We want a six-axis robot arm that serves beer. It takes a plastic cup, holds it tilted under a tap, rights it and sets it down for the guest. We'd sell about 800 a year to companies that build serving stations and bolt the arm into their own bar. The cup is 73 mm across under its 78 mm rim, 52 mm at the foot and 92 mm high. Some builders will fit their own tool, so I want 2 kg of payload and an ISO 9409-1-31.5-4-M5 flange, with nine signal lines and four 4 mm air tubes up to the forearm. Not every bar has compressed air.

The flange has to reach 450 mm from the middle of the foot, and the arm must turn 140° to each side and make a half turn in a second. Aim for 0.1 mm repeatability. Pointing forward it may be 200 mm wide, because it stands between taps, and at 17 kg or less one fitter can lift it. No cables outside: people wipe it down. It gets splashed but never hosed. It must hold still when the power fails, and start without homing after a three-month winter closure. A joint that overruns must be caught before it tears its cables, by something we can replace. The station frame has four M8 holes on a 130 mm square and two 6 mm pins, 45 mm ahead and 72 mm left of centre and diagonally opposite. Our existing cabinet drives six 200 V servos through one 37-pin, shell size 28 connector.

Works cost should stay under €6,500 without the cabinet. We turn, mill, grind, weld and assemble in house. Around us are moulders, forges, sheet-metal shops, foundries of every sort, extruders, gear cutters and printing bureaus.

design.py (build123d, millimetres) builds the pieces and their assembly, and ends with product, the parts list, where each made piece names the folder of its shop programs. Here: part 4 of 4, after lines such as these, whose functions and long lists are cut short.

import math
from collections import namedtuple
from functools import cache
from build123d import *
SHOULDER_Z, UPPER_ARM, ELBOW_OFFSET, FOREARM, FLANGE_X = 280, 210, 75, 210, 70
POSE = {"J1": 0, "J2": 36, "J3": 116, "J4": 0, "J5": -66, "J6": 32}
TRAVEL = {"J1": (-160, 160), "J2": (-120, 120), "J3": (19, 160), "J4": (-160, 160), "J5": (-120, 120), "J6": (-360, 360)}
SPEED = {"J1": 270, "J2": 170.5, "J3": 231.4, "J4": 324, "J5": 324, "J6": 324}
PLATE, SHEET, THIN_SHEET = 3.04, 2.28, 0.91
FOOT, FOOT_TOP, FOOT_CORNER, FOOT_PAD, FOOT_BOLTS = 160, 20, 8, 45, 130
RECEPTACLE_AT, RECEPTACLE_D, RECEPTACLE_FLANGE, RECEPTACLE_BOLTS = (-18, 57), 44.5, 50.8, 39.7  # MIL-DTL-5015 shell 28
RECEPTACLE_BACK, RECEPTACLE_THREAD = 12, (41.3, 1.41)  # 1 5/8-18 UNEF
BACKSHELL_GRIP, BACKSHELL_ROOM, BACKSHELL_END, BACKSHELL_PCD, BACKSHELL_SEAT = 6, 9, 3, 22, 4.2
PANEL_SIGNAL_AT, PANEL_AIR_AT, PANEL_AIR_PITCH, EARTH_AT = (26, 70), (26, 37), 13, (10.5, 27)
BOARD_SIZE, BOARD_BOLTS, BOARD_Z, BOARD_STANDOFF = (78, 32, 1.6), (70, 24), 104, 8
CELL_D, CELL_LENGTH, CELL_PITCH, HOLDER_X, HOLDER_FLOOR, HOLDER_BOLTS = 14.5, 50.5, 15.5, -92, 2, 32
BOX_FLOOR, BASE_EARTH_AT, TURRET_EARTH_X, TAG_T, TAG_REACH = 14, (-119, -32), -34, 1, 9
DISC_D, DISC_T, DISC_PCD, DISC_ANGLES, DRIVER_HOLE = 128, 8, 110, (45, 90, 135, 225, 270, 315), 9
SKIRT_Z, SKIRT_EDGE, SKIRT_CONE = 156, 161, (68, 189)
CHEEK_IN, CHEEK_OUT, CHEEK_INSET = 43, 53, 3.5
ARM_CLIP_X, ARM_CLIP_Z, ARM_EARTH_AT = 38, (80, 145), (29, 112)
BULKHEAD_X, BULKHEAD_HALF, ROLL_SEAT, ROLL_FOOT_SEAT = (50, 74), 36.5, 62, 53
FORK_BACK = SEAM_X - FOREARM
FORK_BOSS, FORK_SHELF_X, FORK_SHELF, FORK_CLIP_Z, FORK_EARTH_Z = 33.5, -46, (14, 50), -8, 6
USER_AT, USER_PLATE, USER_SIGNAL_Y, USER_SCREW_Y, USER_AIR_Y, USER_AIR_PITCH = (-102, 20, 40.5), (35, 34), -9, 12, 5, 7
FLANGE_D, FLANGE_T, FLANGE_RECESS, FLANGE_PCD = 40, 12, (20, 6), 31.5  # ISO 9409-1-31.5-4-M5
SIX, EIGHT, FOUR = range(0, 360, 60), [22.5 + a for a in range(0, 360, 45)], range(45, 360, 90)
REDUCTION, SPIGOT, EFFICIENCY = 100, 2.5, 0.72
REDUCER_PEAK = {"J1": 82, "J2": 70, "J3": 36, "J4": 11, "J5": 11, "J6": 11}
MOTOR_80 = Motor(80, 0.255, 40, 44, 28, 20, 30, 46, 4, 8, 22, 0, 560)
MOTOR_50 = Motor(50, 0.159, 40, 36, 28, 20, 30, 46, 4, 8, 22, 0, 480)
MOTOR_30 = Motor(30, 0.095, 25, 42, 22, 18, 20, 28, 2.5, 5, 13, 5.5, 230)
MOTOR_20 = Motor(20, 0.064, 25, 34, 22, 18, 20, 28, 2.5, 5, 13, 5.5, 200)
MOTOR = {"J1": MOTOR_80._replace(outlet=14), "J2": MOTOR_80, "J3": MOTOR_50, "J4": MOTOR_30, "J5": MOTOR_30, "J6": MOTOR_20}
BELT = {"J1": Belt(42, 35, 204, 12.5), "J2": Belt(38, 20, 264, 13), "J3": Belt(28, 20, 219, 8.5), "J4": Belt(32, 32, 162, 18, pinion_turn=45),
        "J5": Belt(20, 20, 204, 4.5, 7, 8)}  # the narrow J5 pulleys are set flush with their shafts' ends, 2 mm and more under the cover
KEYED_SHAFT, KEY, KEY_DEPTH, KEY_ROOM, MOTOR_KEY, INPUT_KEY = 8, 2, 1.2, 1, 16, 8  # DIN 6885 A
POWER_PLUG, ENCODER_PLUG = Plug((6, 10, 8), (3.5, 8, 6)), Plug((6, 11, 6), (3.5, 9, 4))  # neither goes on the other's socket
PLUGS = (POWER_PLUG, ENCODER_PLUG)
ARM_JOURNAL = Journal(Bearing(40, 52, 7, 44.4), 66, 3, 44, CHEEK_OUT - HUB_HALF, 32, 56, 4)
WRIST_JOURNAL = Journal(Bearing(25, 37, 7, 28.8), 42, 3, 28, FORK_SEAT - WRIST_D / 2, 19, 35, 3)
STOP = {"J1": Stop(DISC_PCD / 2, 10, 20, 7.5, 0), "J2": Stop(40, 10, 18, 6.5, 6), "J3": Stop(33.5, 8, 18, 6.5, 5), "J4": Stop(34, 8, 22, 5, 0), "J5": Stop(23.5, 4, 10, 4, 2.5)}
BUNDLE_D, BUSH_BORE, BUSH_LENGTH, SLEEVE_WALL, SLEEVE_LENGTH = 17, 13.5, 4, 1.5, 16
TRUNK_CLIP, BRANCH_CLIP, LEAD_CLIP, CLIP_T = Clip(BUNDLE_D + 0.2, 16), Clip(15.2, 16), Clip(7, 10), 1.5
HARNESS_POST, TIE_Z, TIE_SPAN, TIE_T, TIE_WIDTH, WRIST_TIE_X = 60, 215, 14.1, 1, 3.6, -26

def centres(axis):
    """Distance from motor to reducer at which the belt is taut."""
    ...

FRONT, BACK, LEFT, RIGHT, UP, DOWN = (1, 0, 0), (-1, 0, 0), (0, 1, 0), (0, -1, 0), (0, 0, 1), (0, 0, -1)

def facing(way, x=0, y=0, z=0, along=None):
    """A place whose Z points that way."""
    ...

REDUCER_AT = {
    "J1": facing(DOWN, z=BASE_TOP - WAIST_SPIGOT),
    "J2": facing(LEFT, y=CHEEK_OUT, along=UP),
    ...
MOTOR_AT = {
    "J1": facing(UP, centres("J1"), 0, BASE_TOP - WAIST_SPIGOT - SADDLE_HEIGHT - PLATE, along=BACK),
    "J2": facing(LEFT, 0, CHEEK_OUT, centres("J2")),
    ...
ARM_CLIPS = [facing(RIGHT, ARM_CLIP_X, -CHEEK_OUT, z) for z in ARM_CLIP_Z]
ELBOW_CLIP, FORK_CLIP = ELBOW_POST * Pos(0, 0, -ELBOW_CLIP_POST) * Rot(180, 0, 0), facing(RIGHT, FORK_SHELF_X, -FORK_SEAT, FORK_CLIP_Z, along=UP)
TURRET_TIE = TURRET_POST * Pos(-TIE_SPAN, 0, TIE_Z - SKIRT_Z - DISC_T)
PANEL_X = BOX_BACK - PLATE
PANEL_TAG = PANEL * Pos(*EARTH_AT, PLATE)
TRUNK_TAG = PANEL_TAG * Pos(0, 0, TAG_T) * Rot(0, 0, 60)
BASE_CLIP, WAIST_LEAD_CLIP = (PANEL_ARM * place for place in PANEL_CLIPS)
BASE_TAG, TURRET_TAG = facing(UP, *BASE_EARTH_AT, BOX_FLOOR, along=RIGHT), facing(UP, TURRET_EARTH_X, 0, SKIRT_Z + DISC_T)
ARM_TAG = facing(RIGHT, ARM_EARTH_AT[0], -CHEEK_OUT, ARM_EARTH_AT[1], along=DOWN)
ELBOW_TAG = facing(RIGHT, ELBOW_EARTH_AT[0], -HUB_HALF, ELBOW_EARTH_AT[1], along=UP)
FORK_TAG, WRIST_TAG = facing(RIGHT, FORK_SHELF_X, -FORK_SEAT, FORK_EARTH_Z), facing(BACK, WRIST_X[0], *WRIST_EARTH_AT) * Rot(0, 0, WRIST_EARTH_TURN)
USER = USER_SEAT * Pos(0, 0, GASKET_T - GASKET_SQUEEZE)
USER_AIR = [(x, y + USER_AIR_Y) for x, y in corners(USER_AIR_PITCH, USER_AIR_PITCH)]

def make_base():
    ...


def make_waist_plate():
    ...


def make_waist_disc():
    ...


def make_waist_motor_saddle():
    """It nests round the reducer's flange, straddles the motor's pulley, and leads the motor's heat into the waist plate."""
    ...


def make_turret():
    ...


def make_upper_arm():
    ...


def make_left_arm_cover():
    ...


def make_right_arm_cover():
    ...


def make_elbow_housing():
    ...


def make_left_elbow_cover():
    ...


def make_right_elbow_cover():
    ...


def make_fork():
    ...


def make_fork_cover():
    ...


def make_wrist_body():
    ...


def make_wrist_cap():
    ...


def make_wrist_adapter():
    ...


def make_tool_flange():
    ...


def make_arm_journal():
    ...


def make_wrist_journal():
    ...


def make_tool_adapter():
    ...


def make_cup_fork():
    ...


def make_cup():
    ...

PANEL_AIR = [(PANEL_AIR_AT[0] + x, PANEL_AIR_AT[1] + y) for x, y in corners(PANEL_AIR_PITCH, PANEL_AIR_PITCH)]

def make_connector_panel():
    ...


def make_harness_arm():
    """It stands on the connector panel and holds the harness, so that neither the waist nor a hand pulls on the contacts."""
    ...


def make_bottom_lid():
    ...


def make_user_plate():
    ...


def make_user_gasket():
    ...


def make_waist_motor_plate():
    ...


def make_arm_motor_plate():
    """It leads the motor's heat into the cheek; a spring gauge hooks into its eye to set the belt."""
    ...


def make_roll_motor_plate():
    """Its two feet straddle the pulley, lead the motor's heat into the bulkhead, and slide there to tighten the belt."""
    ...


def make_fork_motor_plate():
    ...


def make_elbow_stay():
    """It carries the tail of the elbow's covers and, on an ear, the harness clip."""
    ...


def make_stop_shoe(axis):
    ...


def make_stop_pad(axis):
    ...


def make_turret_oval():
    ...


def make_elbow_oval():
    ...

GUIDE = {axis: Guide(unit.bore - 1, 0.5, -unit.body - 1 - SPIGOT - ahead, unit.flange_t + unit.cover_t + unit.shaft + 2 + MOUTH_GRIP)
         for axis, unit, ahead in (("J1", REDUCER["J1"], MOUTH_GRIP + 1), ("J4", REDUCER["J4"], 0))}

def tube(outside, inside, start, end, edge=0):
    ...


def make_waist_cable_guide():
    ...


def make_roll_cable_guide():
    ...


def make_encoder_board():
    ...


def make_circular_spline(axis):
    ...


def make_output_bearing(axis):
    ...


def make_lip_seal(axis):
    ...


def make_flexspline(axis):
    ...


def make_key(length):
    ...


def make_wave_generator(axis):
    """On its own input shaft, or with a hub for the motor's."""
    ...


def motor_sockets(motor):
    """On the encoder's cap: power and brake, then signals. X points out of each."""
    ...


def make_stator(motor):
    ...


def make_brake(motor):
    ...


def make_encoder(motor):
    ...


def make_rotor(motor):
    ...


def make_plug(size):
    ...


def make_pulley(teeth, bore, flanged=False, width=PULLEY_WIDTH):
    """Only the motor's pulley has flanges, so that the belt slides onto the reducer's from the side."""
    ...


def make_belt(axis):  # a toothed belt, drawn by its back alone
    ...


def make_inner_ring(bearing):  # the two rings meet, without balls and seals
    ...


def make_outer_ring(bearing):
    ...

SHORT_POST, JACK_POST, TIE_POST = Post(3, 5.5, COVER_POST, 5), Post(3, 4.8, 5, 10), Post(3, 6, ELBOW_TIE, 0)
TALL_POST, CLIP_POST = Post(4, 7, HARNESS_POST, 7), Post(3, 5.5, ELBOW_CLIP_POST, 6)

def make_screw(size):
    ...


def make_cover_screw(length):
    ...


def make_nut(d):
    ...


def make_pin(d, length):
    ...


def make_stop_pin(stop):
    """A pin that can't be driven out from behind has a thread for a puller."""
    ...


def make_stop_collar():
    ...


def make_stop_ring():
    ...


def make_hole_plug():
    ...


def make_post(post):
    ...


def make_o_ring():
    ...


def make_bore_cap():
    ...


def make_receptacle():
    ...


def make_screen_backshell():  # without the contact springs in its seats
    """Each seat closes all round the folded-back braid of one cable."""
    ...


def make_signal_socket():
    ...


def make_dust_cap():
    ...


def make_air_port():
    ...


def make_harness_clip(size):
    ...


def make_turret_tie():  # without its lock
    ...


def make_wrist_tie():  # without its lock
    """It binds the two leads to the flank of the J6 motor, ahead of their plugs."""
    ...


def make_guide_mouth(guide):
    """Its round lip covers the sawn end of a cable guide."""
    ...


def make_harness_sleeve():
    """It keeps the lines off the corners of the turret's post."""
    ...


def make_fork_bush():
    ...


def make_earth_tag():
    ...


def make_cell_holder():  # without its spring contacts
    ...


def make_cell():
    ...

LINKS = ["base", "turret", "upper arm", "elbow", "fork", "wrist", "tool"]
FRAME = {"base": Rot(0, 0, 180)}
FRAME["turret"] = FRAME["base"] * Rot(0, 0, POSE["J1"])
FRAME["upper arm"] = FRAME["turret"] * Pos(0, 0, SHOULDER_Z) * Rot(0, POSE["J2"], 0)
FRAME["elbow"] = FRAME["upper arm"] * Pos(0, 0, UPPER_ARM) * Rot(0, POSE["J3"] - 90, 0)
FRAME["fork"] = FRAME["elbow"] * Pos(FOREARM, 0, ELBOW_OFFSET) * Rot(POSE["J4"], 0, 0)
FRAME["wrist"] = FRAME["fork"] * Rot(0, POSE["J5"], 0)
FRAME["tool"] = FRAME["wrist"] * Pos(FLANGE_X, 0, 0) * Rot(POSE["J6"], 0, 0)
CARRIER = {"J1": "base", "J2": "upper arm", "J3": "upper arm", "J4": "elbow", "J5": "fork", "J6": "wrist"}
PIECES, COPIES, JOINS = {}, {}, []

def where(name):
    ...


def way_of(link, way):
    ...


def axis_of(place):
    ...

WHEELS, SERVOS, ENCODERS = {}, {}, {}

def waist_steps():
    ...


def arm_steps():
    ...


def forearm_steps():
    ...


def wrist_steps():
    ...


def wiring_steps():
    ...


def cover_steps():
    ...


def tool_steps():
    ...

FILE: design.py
ORDER = [*waist_steps(), *arm_steps(), *forearm_steps(), *wrist_steps(), *wiring_steps(), *cover_steps(), *tool_steps()]


# ---------------------------------------------------------------- harness
def spot(link, *point):
    return link, (FRAME[link] * Pos(*point)).position


def bent(path, radius):
    """Points with directions along straights and arcs through the corners (link, point)."""
    ways = [(b[1] - a[1]).normalized() for a, b in zip(path, path[1:])]
    line = [(*path[0], ways[0])]
    for (link, corner), before, after in zip(path[1:], ways, ways[1:]):
        half = math.radians(before.get_angle(after)) / 2
        if half < 0.01:
            line.append((link, corner, after))
            continue
        leg, middle = radius * math.tan(half), corner + (after - before).normalized() * radius * (1 / math.cos(half) - 1)
        line += [(link, corner - before * leg, before), (link, middle, (before + after).normalized()), (link, corner + after * leg, after)]
    return [*line, (*path[-1], ways[-1])]


def spots(link, *points):
    return [spot(link, *point) for point in points]


def in_clip(link, place, size, aside=0, along=0):
    return spot(link, *(place * Pos(aside - size.reach, along, size.bore / 2 + CLIP_T)).position)


# The lines are rated for torsion, and lie greased and loose side by side between two holds: a joint twists that whole length.
POWER, SIGNAL, USER_LINE, AIR, EARTH = (4, "#d9731a plastic"), (3, "#2f7d46 plastic"), (3.5, "grey plastic"), (4, "#3a7bd5 plastic"), (2.5, "#9bbf30 plastic")
MOTOR_LANES = {"J2": ((-6.1, -2.5), (-6, 3.6)), "J3": ((-3, -5.8), (-7, 0.8)), "J4": ((-0.3, 6.5), (-3.4, 5)), "J5": ((0.6, -4.2), (0.2, -0.3)), "J6": ((4.5, -3.3), (3.2, -0.1))}
AIR_LANES, USER_LANE, EARTH_LANE = [(-2.7, 1.6), (6.6, 0), (5.3, 3.8), (1.4, 2.9)], (-2.4, -2.1), (2.9, 5.8)
BRANCH_LANE, ROLL_LANE = (1.3, 1.2), (1.9, 0.4)  # the middles of the twelve lines that pass J3 and of the ten that pass J4
TRUNK_BEND, LOOP_BEND = 19, 22
# J1 twists 480 mm, from the clip on the harness arm to the turret's tie: 335 degrees a metre. This loop also lets the connector panel come away.
WAIST_LOOP = [(24, 47, 88), (24, 47, 42), (-44, 40, 42), (-45, -46, 42), (0, -46, 42), (0, 0, 42)]
# J4 twists 450 mm, from the elbow's clip by two turns in its tail to the fork's bush: 355 degrees a metre.
ROLL_LOOP_RISE, ROLL_LOOP = 46, [(-51, -34, 95), (-85, -5, 51), (-15, -19, 54), (-1, -6, 101), (-66, -4, 94), (-53, 9, 46), (22, 0, ELBOW_OFFSET)]
TIE_AT, ARM_RUN = tuple(TURRET_TIE.position)[:2], (ARM_CLIP_X - TRUNK_CLIP.reach, -CHEEK_OUT - CLIP_T - TRUNK_CLIP.bore / 2)
STATIONS = [*[spot("turret", *TIE_AT, TIE_Z + s * SLEEVE_LENGTH / 2) for s in (-1, 1)], spot("turret", 0, 0, SKIRT_Z + DISC_T + 2),
            spot("upper arm", *ARM_RUN, ARM_CLIP_Z[0] + 4), in_clip("upper arm", ARM_CLIPS[1], BRANCH_CLIP, along=-4), in_clip("elbow", ELBOW_CLIP, BRANCH_CLIP, along=-4),
            spot("fork", FORK_BACK + SPIGOT, 0, 0)]
WAIST_MOUTH = spot("base", 0, 0, MOTOR_AT["J1"].position.Z)
TRUNK = [
    *bent([*[in_clip("base", BASE_CLIP, TRUNK_CLIP, along=s) for s in (-5, 10)], *spots("base", *WAIST_LOOP), WAIST_MOUTH], LOOP_BEND),
    *bent([WAIST_MOUTH, STATIONS[2], *spots("turret", (0, 0, 172), (*TIE_AT, 200)), *STATIONS[:2], *spots("turret", (*TIE_AT, 230), (0, 0, SHOULDER_Z)),
           *spots("upper arm", (0, -70, 0), (-14, -70, 36), (*ARM_RUN, 62)), *STATIONS[3:5], in_clip("upper arm", ARM_CLIPS[1], BRANCH_CLIP, along=9), spot("upper arm", 0, -66.5, UPPER_ARM),
           spot("elbow", 0, 0, 0), in_clip("elbow", ELBOW_CLIP, BRANCH_CLIP, along=9), STATIONS[5]], TRUNK_BEND)[1:],
    *bent([STATIONS[5], in_clip("elbow", ELBOW_CLIP, BRANCH_CLIP, along=-ROLL_LOOP_RISE), *spots("elbow", *ROLL_LOOP, (BULKHEAD_X[0], 0, ELBOW_OFFSET)), STATIONS[6]], LOOP_BEND)[1:],
]
BELOW_TIE, _, AT_MOUTH, AT_ARM, AT_UPPER_CLIP, AT_ELBOW, AT_FORK = (min(range(len(TRUNK)), key=lambda k: (TRUNK[k][1] - at).length) for _, at in STATIONS)
IN_ROLL_LOOP = AT_ELBOW + 4


def lane_offsets(x, y):
    offsets = {AT_ARM: way_of("upper arm", (x, y, 0))}
    for k in [*range(AT_ARM + 1, len(TRUNK)), *range(AT_ARM - 1, -1, -1)]:
        known = k - 1 if k > AT_ARM else k + 1
        a, b = TRUNK[known][2], TRUNK[k][2]
        offsets[k] = offsets[known] - (a + b) * (offsets[known].dot(b) / (1 + a.dot(b)))
    return offsets


def lane(x, y):
    """One line of the bundle, which lies at (x, y) from its middle in the upper arm's first clip."""
    offsets, branch, roll = lane_offsets(x, y), lane_offsets(*BRANCH_LANE), lane_offsets(*ROLL_LANE)
    return [(link, point + offsets[k] - (roll if k > AT_ELBOW else branch)[k] * (k > AT_ARM), way) for k, (link, point, way) in enumerate(TRUNK)]


def cable(d, finish, line):
    return {"d": d, "finish": finish, "through": [list(point) for point in line]}


def lead(kind, path):
    """A cable through these corners, bent at a little over three diameters."""
    return cable(*kind, bent(path, 3.1 * kind[0]))


def harness_line(kind, head, offset, leaves, further, tail, joins=0):
    """From its terminal by the corners of head into the bundle; where it leaves, it runs straight on for further, and by the corners of tail to its end."""
    line, radius = lane(*offset)[joins:leaves + 1], 3.1 * kind[0]
    (first, foot, entry), (link, last, way) = line[0], line[-1]
    return cable(*kind, bent([*head, (first, foot - entry * 10), (first, foot)], radius)[:-1] + line + bent([(link, last), (link, last + way * further), *tail], radius)[1:])


def plug(axis, k, way, stand_off=0):
    """A point off the face that looks that way, on a motor's power (0) or encoder (1) plug."""
    body = PLUGS[k].body
    middle = MOTOR_AT[axis] * motor_sockets(MOTOR[axis])[k] * Pos(body[0] / 2, 0, 0)
    return spot(CARRIER[axis], *(middle * Pos(*[w * (size / 2 + stand_off) for w, size in zip(way, body)])).position)


def to_plug(axis, k, way, stand_off):
    return [plug(axis, k, way, stand_off), plug(axis, k, way)]


PIN_X, BOARD_X, FAN_X, LOOP_Y = PANEL_X + RECEPTACLE_BACK, PANEL_X + BOARD_STANDOFF + BOARD_SIZE[2], -109, -49
BACKSHELL_SEATS = dict(zip(("J4", "J5", "bus", "J2", "J3", "J6", "earth", "J1"), EIGHT))
BOARD_SOCKETS = {**{f"J{k + 1}": (18 * (k % 3 - 1), 10 - 9 * (k // 3)) for k in range(6)}, "bus": (-20, -10), "cells": (22, -10)}


def from_receptacle(name):
    pin = Vector(*RECEPTACLE_AT) + Vector(BACKSHELL_PCD / 2, 0).rotate(Axis.Z, BACKSHELL_SEATS[name])
    return spots("base", (PIN_X, pin.X, pin.Y), (FAN_X, pin.X, pin.Y))


def from_board(name):
    y, z = BOARD_SOCKETS[name]
    return spots("base", (BOARD_X, y, BOARD_Z + z), (FAN_X, y, BOARD_Z + z))


def from_tag(link, place, aside, rise):
    return [spot(link, *(place * Pos(aside, TAG_REACH, TAG_T + h)).position) for h in (0, rise)]


def on_tag(link, place, aside):
    """The end of a wire that lies flat on a tag's barrel, and a point that far aside to which it rises."""
    return [spot(link, *(place * Pos(x, TAG_REACH, TAG_T + EARTH[0] / 2 + abs(x) / 5)).position) for x in (0, aside)]


def wrist_loop(aside, low, front, high, entry):
    """Out of the fork's root, through the clip, and half round under the cover into the J5 journal."""
    return [spot("fork", -105, -47, FORK_CLIP_Z - LEAD_CLIP.reach + aside), *[in_clip("fork", FORK_CLIP, LEAD_CLIP, aside, s * 8) for s in (1, -1)],
            *spots("fork", (-20, LOOP_Y, low), (front, LOOP_Y, low), (front, LOOP_Y, high), (entry, LOOP_Y, high))]


def waist_slack(aside, inset, far):
    """Through the clip on the harness arm, and in a bight over the bottom lid, which pays out as the connector panel comes away."""
    return [*[in_clip("base", WAIST_LEAD_CLIP, LEAD_CLIP, aside, s) for s in (17, -8)],
            *spots("base", (-22, 20 - inset, 62), *[(x, y, 18 + inset) for x, y in ((-22, 20 - inset), (-38, far), (-4, far))])]


def motor_lines():
    ends = {
        "J2": [(AT_ARM, 50, [*spots("upper arm", (-12, -64, 134), (-12, -64, 115)), *to_plug("J2", 0, FRONT, 19)]),
               (AT_ARM, 29, [*spots("upper arm", (-19, -57, 113), (-19, -57, 88)), *to_plug("J2", 1, FRONT, 12)])],
        "J3": [(AT_ARM, 16, [spot("upper arm", 0, -72, 128), *to_plug("J3", 0, FRONT, 35)]), (AT_ARM, 10, to_plug("J3", 1, FRONT, 29))],
        "J4": [(AT_ELBOW, 14, [*spots("elbow", (24, -15, 98), (14, 17.5, 98)), *to_plug("J4", 0, UP, 26)]),
               (AT_ELBOW, 14, [*spots("elbow", (24, -12, 91), (18, 17.5, 91)), *to_plug("J4", 1, UP, 34)])],
        "J5": [(AT_FORK, 16, to_plug("J5", 0, FRONT, 13)), (AT_FORK, 16, to_plug("J5", 1, FRONT, 11))],
        "J6": [(AT_FORK, 16, [*wrist_loop(-1.5, -24, 22, 2, -3.5), spot("wrist", 0, -15.5, 4), plug("J6", 0, UP)]),
               (AT_FORK, 13, [*wrist_loop(2, -20.4, 18.3, -1.6, -2), spot("wrist", -2, -15.5, -1), plug("J6", 1, UP)])],
    }
    lines = [lead(POWER, [*from_receptacle("J1"), *waist_slack(-1.4, 0, -42), spot("base", -2, 13, 20), plug("J1", 0, FRONT)]),
             lead(SIGNAL, [*from_board("J1"), spot("base", -82, -18, 64), *waist_slack(1.9, 5, -54), *to_plug("J1", 1, FRONT, 20)])]
    for axis, pair in ends.items():
        for kind, head, offset, end in zip((POWER, SIGNAL), (from_receptacle(axis), from_board(axis)), MOTOR_LANES[axis], pair):
            lines.append(harness_line(kind, head, offset, *end))
    return lines


def earth_lines():
    """From the receptacle to the panel; from there by a bight to the base, and from tag to tag across every joint to the wrist."""
    to_wrist = [*on_tag("fork", FORK_TAG, 6), *spots("fork", (-26, LOOP_Y, 22), (15, LOOP_Y, 22), (15, LOOP_Y, 6), (-1, LOOP_Y, 6)), *spots("wrist", (4, -17, 5), (-14, -17.5, 12.5))]
    return [lead(EARTH, [*from_receptacle("earth"), *from_tag("base", TRUNK_TAG, -1.25, 29)[::-1]]),
            lead(EARTH, [*from_tag("base", PANEL_TAG, 0, 64), *spots("base", (-75, -42, 36), (-78, -42, 74), (-100, -42, 74)), *from_tag("base", BASE_TAG, 0, 12)[::-1]]),
            harness_line(EARTH, from_tag("base", TRUNK_TAG, 1.25, 18), EARTH_LANE, AT_MOUTH, 10, from_tag("turret", TURRET_TAG, 1.25, 11)[::-1]),
            harness_line(EARTH, from_tag("turret", TURRET_TAG, -1.25, 14), EARTH_LANE, AT_ARM, 6, on_tag("upper arm", ARM_TAG, 6)[::-1], BELOW_TIE),
            harness_line(EARTH, on_tag("upper arm", ARM_TAG, -6), EARTH_LANE, AT_ELBOW, 5, [*spots("elbow", (34, -24, 76), (32, -39, 98)), *on_tag("elbow", ELBOW_TAG, 0)[:1]], AT_UPPER_CLIP),
            harness_line(EARTH, [*on_tag("elbow", ELBOW_TAG, 0)[:1], spot("elbow", 20, -38, 104)], EARTH_LANE, AT_FORK, 13,
                         [spot("fork", -106, -44, 18), *on_tag("fork", FORK_TAG, -6)[::-1]], IN_ROLL_LOOP),
            lead(EARTH, [*to_wrist, from_tag("wrist", WRIST_TAG, 0, -TAG_T)[1]])]


def harness():
    lines = [*motor_lines(), *earth_lines()]
    for (y, z), offset, (u, v) in zip(PANEL_AIR, AIR_LANES, USER_AIR):
        port = [spot("fork", *(USER * Pos(u, v, PLATE - depth)).position) for depth in (16, 7)]
        lines.append(harness_line(AIR, spots("base", (PANEL_X + 7, y, z), (PANEL_X + 16, y, z)), offset, AT_FORK, USER_AT[0] + u - FORK_BACK - SPIGOT + 2, port))
    socket = [spot("fork", *(USER * Pos(0, USER_SIGNAL_Y, PLATE - depth)).position) for depth in (14, 5)]
    cells = spots("base", (-100, 38, 112), (HOLDER_X + 23, 38, 112), (HOLDER_X + 23, -26, 112), (HOLDER_X + 23, -26, BOX_FLOOR + HOLDER_FLOOR + 0.65 * CELL_D))
    return [*lines, harness_line(USER_LINE, spots("base", (PANEL_X + 5, *PANEL_SIGNAL_AT), (FAN_X, *PANEL_SIGNAL_AT)), USER_LANE, AT_FORK, 17, socket),
            lead(SIGNAL, [*from_receptacle("bus"), *from_board("bus")[::-1]]), lead((2.5, "#b3202a plastic"), [*from_board("cells"), *cells])]


# ---------------------------------------------------------------- motion
def hinge(name, on, moves, place, **more):
    return {"name": name, "type": "hinge", "on": on, "moves": moves, "at": place.position, "axis": axis_of(place), **more}


def motion():
    """Joints, couples and drives of the six axes."""
    joints, couples, drives = [], [], []
    for axis, on, moves, way in zip(POSE, LINKS, LINKS[1:], (UP, LEFT, LEFT, FRONT, LEFT, FRONT)):
        link, belt = CARRIER[axis], BELT.get(axis)
        main = hinge(axis, on, moves, FRAME[moves] * facing(way), range=[end - POSE[axis] for end in TRAVEL[axis]])
        fast = f"{axis} {'input' if belt else 'rotor'}"
        joints += [main, hinge(fast, link, fast, FRAME[link] * REDUCER_AT[axis])]
        sense = round(main["axis"].dot(joints[-1]["axis"])) * (1 if link == on else -1)
        couples.append({"follows": fast, "drive": axis, "ratio": -sense * REDUCTION, "between": [f"{axis} wave generator-1", f"{axis} flexspline-1"], "unit": True})
        if belt:
            rotor = f"{axis} rotor"
            joints.append(hinge(rotor, link, rotor, FRAME[link] * REDUCER_AT[axis] * Pos(centres(axis), 0)))
            couples.append({"follows": rotor, "drive": fast, "between": [WHEELS[rotor], WHEELS[fast]], "belt": f"{axis} belt-1"})
        rated = MOTOR[axis].torque * REDUCTION * (belt.wheel / belt.pinion if belt else 1) * EFFICIENCY
        drives.append({"joint": axis, "by": SERVOS[axis], "rated": round(rated, 1), "peak": round(min(3 * rated, REDUCER_PEAK[axis]), 1), "speed": SPEED[axis], "brake": True})
    return {"joints": joints, "couples": couples, "drives": drives}


def copies(name, piece):
    return [place * piece for place in where(name)]


if __name__ == "__main__":
    assembly = Compound(children=[
        *copies("Base", make_base()),  # Base
        *copies("Waist plate", make_waist_plate()),  # Waist plate
        *copies("Waist cable guide", make_waist_cable_guide()),  # Waist cable guide
        *copies("Waist motor plate", make_waist_motor_plate()),  # Waist motor plate
        *copies("Waist motor saddle", make_waist_motor_saddle()),  # Waist motor saddle
        *copies("Waist disc", make_waist_disc()),  # Waist disc
        *copies("Turret", make_turret()),  # Turret
        *copies("Turret oval", make_turret_oval()),  # Turret oval
        *copies("Elbow housing", make_elbow_housing()),  # Elbow housing
        *copies("Elbow stay", make_elbow_stay()),  # Elbow stay
        *copies("Upper arm", make_upper_arm()),  # Upper arm
        *copies("Arm journal", make_arm_journal()),  # Arm journal
        *copies("Arm motor plate", make_arm_motor_plate()),  # Arm motor plate
        *copies("Fork", make_fork()),  # Fork
        *copies("Roll cable guide", make_roll_cable_guide()),  # Roll cable guide
        *copies("Roll motor plate", make_roll_motor_plate()),  # Roll motor plate
        *copies("User plate", make_user_plate()),  # User plate
        *copies("User gasket", make_user_gasket()),  # User gasket
        *copies("Wrist body", make_wrist_body()),  # Wrist body
        *copies("Wrist adapter", make_wrist_adapter()),  # Wrist adapter
        *copies("Wrist journal", make_wrist_journal()),  # Wrist journal
        *copies("Fork motor plate", make_fork_motor_plate()),  # Fork motor plate
        *copies("Tool flange", make_tool_flange()),  # Tool flange
        *copies("Connector panel", make_connector_panel()),  # Connector panel
        *copies("Harness arm", make_harness_arm()),  # Harness arm
        *copies("Encoder board", make_encoder_board()),  # Encoder board
        *copies("Bottom lid", make_bottom_lid()),  # Bottom lid
        *copies("Left elbow cover", make_left_elbow_cover()),  # Left elbow cover
        *copies("Left arm cover", make_left_arm_cover()),  # Left arm cover
        *copies("Fork cover", make_fork_cover()),  # Fork cover
        *copies("Right elbow cover", make_right_elbow_cover()),  # Right elbow cover
        *copies("Right arm cover", make_right_arm_cover()),  # Right arm cover
        *copies("Elbow oval", make_elbow_oval()),  # Elbow oval
        *copies("Wrist cap", make_wrist_cap()),  # Wrist cap
        *copies("Tool adapter", make_tool_adapter()),  # Tool adapter
        *copies("Cup fork", make_cup_fork()),  # Cup fork
        *copies("Stop shoe 10 mm", make_stop_shoe("J1")),  # Stop shoe 10 mm
        *copies("Stop shoe 8 mm", make_stop_shoe("J3")),  # Stop shoe 8 mm
        *copies("Stop shoe 4 mm", make_stop_shoe("J5")),  # Stop shoe 4 mm
        *copies("Waist stop pad", make_stop_pad("J1")),  # Waist stop pad
        *copies("Shoulder stop pad", make_stop_pad("J2")),  # Shoulder stop pad
        *copies("Elbow stop pad", make_stop_pad("J3")),  # Elbow stop pad
        *copies("Wrist stop pad", make_stop_pad("J5")),  # Wrist stop pad
        *copies("Air port", make_air_port()),  # Air port
        *copies("Backup cell", make_cell()),  # Backup cell
        *copies("Bearing 6805 inner ring", make_inner_ring(WRIST_JOURNAL.bearing)),  # Bearing 6805 inner ring
        *copies("Bearing 6805 outer ring", make_outer_ring(WRIST_JOURNAL.bearing)),  # Bearing 6805 outer ring
        *copies("Bearing 6808 inner ring", make_inner_ring(ARM_JOURNAL.bearing)),  # Bearing 6808 inner ring
        *copies("Bearing 6808 outer ring", make_outer_ring(ARM_JOURNAL.bearing)),  # Bearing 6808 outer ring
        *copies("Board standoff", tube(4.2, 3, 0, BOARD_STANDOFF)),  # Board standoff
        *copies("Bore cap", make_bore_cap()),  # Bore cap
        *copies("Brake 20 W", make_brake(MOTOR_20)),  # Brake 20 W
        *copies("Brake 30 W", make_brake(MOTOR_30)),  # Brake 30 W
        *copies("Brake 50 W", make_brake(MOTOR_50)),  # Brake 50 W
        *copies("Brake 80 W", make_brake(MOTOR_80)),  # Brake 80 W
        *copies("Branch clip", make_harness_clip(BRANCH_CLIP)),  # Branch clip
        *copies("Button screw M3x12", make_screw("ISO7380 M3x12")),  # Button screw M3x12
        *copies("Button screw M3x6", make_screw("ISO7380 M3x6")),  # Button screw M3x6
        *copies("Button screw M3x8", make_screw("ISO7380 M3x8")),  # Button screw M3x8
        *copies("Button screw M4x12", make_screw("ISO7380 M4x12")),  # Button screw M4x12
        *copies("Button screw M4x6", make_screw("ISO7380 M4x6")),  # Button screw M4x6
        *copies("Button screw M4x8", make_screw("ISO7380 M4x8")),  # Button screw M4x8
        *copies("Cap screw M2.5x6", make_screw("ISO4762 M2.5x6")),  # Cap screw M2.5x6
        *copies("Cap screw M3x10", make_screw("ISO4762 M3x10")),  # Cap screw M3x10
        *copies("Cap screw M3x12", make_screw("ISO4762 M3x12")),  # Cap screw M3x12
        *copies("Cap screw M3x16", make_screw("ISO4762 M3x16")),  # Cap screw M3x16
        *copies("Cap screw M3x6", make_screw("ISO4762 M3x6")),  # Cap screw M3x6
        *copies("Cap screw M3x8", make_screw("ISO4762 M3x8")),  # Cap screw M3x8
        *copies("Cap screw M4x10", make_screw("ISO4762 M4x10")),  # Cap screw M4x10
        *copies("Cap screw M4x16", make_screw("ISO4762 M4x16")),  # Cap screw M4x16
        *copies("Cap screw M5x12", make_screw("ISO4762 M5x12")),  # Cap screw M5x12
        *copies("Cap screw M5x16", make_screw("ISO4762 M5x16")),  # Cap screw M5x16
        *copies("Cap screw M5x25", make_screw("ISO4762 M5x25")),  # Cap screw M5x25
        *copies("Cell holder", make_cell_holder()),  # Cell holder
        *copies("Clip post", make_post(CLIP_POST)),  # Clip post
        *copies("Cover screw M3x12", make_cover_screw(12)),  # Cover screw M3x12
        *copies("Cover screw M3x8", make_cover_screw(8)),  # Cover screw M3x8
        *copies("Cover tie", make_post(TIE_POST)),  # Cover tie
        *copies("Cup", make_cup()),  # Cup
        *copies("Dowel 3x8", make_pin(3, 8)),  # Dowel 3x8
        *copies("Dowel 4x10", make_pin(4, 10)),  # Dowel 4x10
        *copies("Dowel 5x10", make_pin(5, 10)),  # Dowel 5x10
        *copies("Dust cap", make_dust_cap()),  # Dust cap
        *copies("Earth tag", make_earth_tag()),  # Earth tag
        *copies("Encoder 20 W", make_encoder(MOTOR_20)),  # Encoder 20 W
        *copies("Encoder 30 W", make_encoder(MOTOR_30)),  # Encoder 30 W
        *copies("Encoder 50 W", make_encoder(MOTOR_50)),  # Encoder 50 W
        *copies("Encoder 80 W", make_encoder(MOTOR_80)),  # Encoder 80 W
        *copies("Encoder 80 W side outlet", make_encoder(MOTOR["J1"])),  # Encoder 80 W side outlet
        *copies("Encoder plug", make_plug(ENCODER_PLUG)),  # Encoder plug
        *copies("Fork bush", make_fork_bush()),  # Fork bush
        *copies("Harness clip", make_harness_clip(TRUNK_CLIP)),  # Harness clip
        *copies("Harness post", make_post(TALL_POST)),  # Harness post
        *copies("Harness sleeve", make_harness_sleeve()),  # Harness sleeve
        *copies("Hole plug", make_hole_plug()),  # Hole plug
        *copies("J1 belt", make_belt("J1")),  # J1 belt
        *copies("J1 circular spline", make_circular_spline("J1")),  # J1 circular spline
        *copies("J1 flexspline", make_flexspline("J1")),  # J1 flexspline
        *copies("J1 lip seal", make_lip_seal("J1")),  # J1 lip seal
        *copies("J1 output bearing", make_output_bearing("J1")),  # J1 output bearing
        *copies("J1 wave generator", make_wave_generator("J1")),  # J1 wave generator
        *copies("J2 belt", make_belt("J2")),  # J2 belt
        *copies("J2 circular spline", make_circular_spline("J2")),  # J2 circular spline
        *copies("J2 flexspline", make_flexspline("J2")),  # J2 flexspline
        *copies("J2 lip seal", make_lip_seal("J2")),  # J2 lip seal
        *copies("J2 output bearing", make_output_bearing("J2")),  # J2 output bearing
        *copies("J2 wave generator", make_wave_generator("J2")),  # J2 wave generator
        *copies("J3 belt", make_belt("J3")),  # J3 belt

        *copies("J3 circular spline", make_circular_spline("J3")),  # J3 circular spline
        *copies("J3 flexspline", make_flexspline("J3")),  # J3 flexspline
        *copies("J3 lip seal", make_lip_seal("J3")),  # J3 lip seal
        *copies("J3 output bearing", make_output_bearing("J3")),  # J3 output bearing
        *copies("J3 wave generator", make_wave_generator("J3")),  # J3 wave generator
        *copies("J4 belt", make_belt("J4")),  # J4 belt
        *copies("J4 circular spline", make_circular_spline("J4")),  # J4 circular spline
        *copies("J4 flexspline", make_flexspline("J4")),  # J4 flexspline
        *copies("J4 lip seal", make_lip_seal("J4")),  # J4 lip seal
        *copies("J4 output bearing", make_output_bearing("J4")),  # J4 output bearing
        *copies("J4 wave generator", make_wave_generator("J4")),  # J4 wave generator
        *copies("J5 belt", make_belt("J5")),  # J5 belt
        *copies("J5 circular spline", make_circular_spline("J5")),  # J5 circular spline
        *copies("J5 flexspline", make_flexspline("J5")),  # J5 flexspline
        *copies("J5 lip seal", make_lip_seal("J5")),  # J5 lip seal
        *copies("J5 output bearing", make_output_bearing("J5")),  # J5 output bearing
        *copies("J5 wave generator", make_wave_generator("J5")),  # J5 wave generator
        *copies("J6 circular spline", make_circular_spline("J6")),  # J6 circular spline
        *copies("J6 flexspline", make_flexspline("J6")),  # J6 flexspline
        *copies("J6 lip seal", make_lip_seal("J6")),  # J6 lip seal
        *copies("J6 output bearing", make_output_bearing("J6")),  # J6 output bearing
        *copies("J6 wave generator", make_wave_generator("J6")),  # J6 wave generator
        *copies("Jack post", make_post(JACK_POST)),  # Jack post
        *copies("Key 2x16", make_key(MOTOR_KEY)),  # Key 2x16
        *copies("Key 2x8", make_key(INPUT_KEY)),  # Key 2x8
        *copies("Lead clip", make_harness_clip(LEAD_CLIP)),  # Lead clip
        *copies("Motor cable receptacle", make_receptacle()),  # Motor cable receptacle
        *copies("Motor plug", make_plug(POWER_PLUG)),  # Motor plug
        *copies("Nut M3", make_nut(3)),  # Nut M3
        *copies("Nut M4", make_nut(4)),  # Nut M4
        *copies("O ring", make_o_ring()),  # O ring
        *copies("Pulley 20T bore 5", make_pulley(20, 5, flanged=True, width=BELT["J5"].pinion_width)),  # Pulley 20T bore 5
        *copies("Pulley 20T bore 5 plain", make_pulley(20, 5, width=BELT["J5"].wheel_width)),  # Pulley 20T bore 5 plain
        *copies("Pulley 20T bore 8", make_pulley(20, 8, flanged=True)),  # Pulley 20T bore 8
        *copies("Pulley 28T bore 8 plain", make_pulley(28, 8)),  # Pulley 28T bore 8 plain
        *copies("Pulley 32T bore 20 plain", make_pulley(32, 20)),  # Pulley 32T bore 20 plain
        *copies("Pulley 32T bore 5", make_pulley(32, 5, flanged=True)),  # Pulley 32T bore 5
        *copies("Pulley 35T bore 8", make_pulley(35, 8, flanged=True)),  # Pulley 35T bore 8
        *copies("Pulley 38T bore 8 plain", make_pulley(38, 8)),  # Pulley 38T bore 8 plain
        *copies("Pulley 42T bore 28 plain", make_pulley(42, 28)),  # Pulley 42T bore 28 plain
        *copies("Roll guide mouth", make_guide_mouth(GUIDE["J4"])),  # Roll guide mouth
        *copies("Rotor 20 W", make_rotor(MOTOR_20)),  # Rotor 20 W
        *copies("Rotor 30 W", make_rotor(MOTOR_30)),  # Rotor 30 W
        *copies("Rotor 50 W", make_rotor(MOTOR_50)),  # Rotor 50 W
        *copies("Rotor 80 W", make_rotor(MOTOR_80)),  # Rotor 80 W
        *copies("Screen backshell", make_screen_backshell()),  # Screen backshell
        *copies("Set screw M3x3", make_screw("ISO4026 M3x3")),  # Set screw M3x3
        *copies("Set screw M3x4", make_screw("ISO4026 M3x4")),  # Set screw M3x4
        *copies("Signal socket", make_signal_socket()),  # Signal socket
        *copies("Spacer post", make_post(SHORT_POST)),  # Spacer post
        *copies("Stator 20 W", make_stator(MOTOR_20)),  # Stator 20 W
        *copies("Stator 30 W", make_stator(MOTOR_30)),  # Stator 30 W
        *copies("Stator 50 W", make_stator(MOTOR_50)),  # Stator 50 W
        *copies("Stator 80 W", make_stator(MOTOR_80)),  # Stator 80 W
        *copies("Stop collar", make_stop_collar()),  # Stop collar
        *copies("Stop pin 10x20", make_stop_pin(STOP["J1"])),  # Stop pin 10x20
        *copies("Stop pin 10x18", make_stop_pin(STOP["J2"])),  # Stop pin 10x18
        *copies("Stop pin 4x10", make_stop_pin(STOP["J5"])),  # Stop pin 4x10
        *copies("Stop pin 8x18", make_stop_pin(STOP["J3"])),  # Stop pin 8x18
        *copies("Stop pin 8x22", make_stop_pin(STOP["J4"])),  # Stop pin 8x22
        *copies("Stop ring", make_stop_ring()),  # Stop ring
        *copies("Turret tie", make_turret_tie()),  # Turret tie
        *copies("Waist guide mouth", make_guide_mouth(GUIDE["J1"])),  # Waist guide mouth
        *copies("Wrist tie", make_wrist_tie()),  # Wrist tie
    ])

    product = {
        "name": "Beer-serving six-axis robot arm",
        "yearly": 800,
        "pieces": PIECES,
        "bodies": {body: [copy for copy, (on, _) in COPIES.items() if on == body] for body in dict.fromkeys([*LINKS, *(on for on, _ in COPIES.values())])},
        "joins": JOINS,
        **motion(),
        "tools": [{"on": "Tool flange-1", "at": FRAME["tool"].position, "payload_kg": 2}],
        # All rails come from the controller's cabinet, through the 37-pin receptacle (13 A a pin).
        # Motors: six 200 V three-phase servo stages; J1 and J2 0.9 A (2.7 peak), J3 0.6 A (1.8), J4 to J6 0.4 A (1.2).
        #   One orange 4 mm cable an axis (U, V, W, earth and the brake pair: 6 x 0.25 mm2, ETFE 600 V, screened) runs to the 3 A plug on its motor.
        #   The six earths share one pin of the receptacle and the six brake returns another, so 30 pins are in use.
        # Brakes: 24 V, 0.3 A each, one output an axis, in the same orange cable; they close by spring.
        # Encoders: 5 V 0.6 A and an RS-485 pair run from the receptacle to the encoder board, then by one green 3 mm cable an axis (5 x 0.08 mm2, screened) to the encoder's plug.
        #   They are bus types with the addresses 1 to 6 of their axes; the controller calls them in turn, and each answer has a check sum.
        # Screens: those of the six orange cables and of the bus lead are gripped all round in the backshell, whose shell joins them to the panel and to the cabinet's cable;
        #   those of the green cables go by the board's SCREEN net and its standoffs to the panel. At a motor, each ends on the last way of its plug, which is the case.
        # Turn counts: 3.6 V under 1 mA, from three lithium cells by the red lead to the board, through a diode each and a fuse, and on by the green cables.
        # Earth: a green and yellow 1.5 mm2 wire from the receptacle to a screw of its own on panel, base, turret, upper arm, elbow, fork and wrist; 0.03 ohm to the last.
        # User lines: a grey 3.5 mm cable (9 x 0.08 mm2) between the two D-sub sockets, and four blue 4 mm air tubes between the ports.
        # Mains fuse, motor protection and the two-channel stop circuit, which cuts motor power and brake supply, are in the cabinet
        "cables": harness(),  # they are drawn in before their contacts go into the plugs; their plugs on the board are left out
        "order": ORDER,
        "show": [
            {"move": {"J1": 160, "J2": -26, "J3": -16, "J5": 46, "J6": -32}, "seconds": 1.6},
            {"move": {"J1": 20, "J2": -10, "J3": -5, "J5": 19}, "seconds": 1.2},
            {"move": {"J1": 0, "J2": 9, "J3": -27, "J4": 60, "J5": 6, "J6": -45}, "seconds": 1},
            {"move": {"J2": 0, "J3": 0, "J4": 0, "J5": 4, "J6": -32}, "seconds": 1.2},
            {"move": {"J1": 85, "J2": 24, "J3": -36, "J5": 16}, "seconds": 1},
            {"move": {"J1": 0, "J2": 0, "J3": 0, "J5": 0, "J6": 0}, "seconds": 1},
        ],
        "stands": False,
        "mounted": ["Base-1"],
        "spec": {"grams": 15160, "mates": [["Tool flange-1", f"PCD {FLANGE_PCD}"], ["Base-1", f"holes {FOOT_BOLTS}"]]},
    }
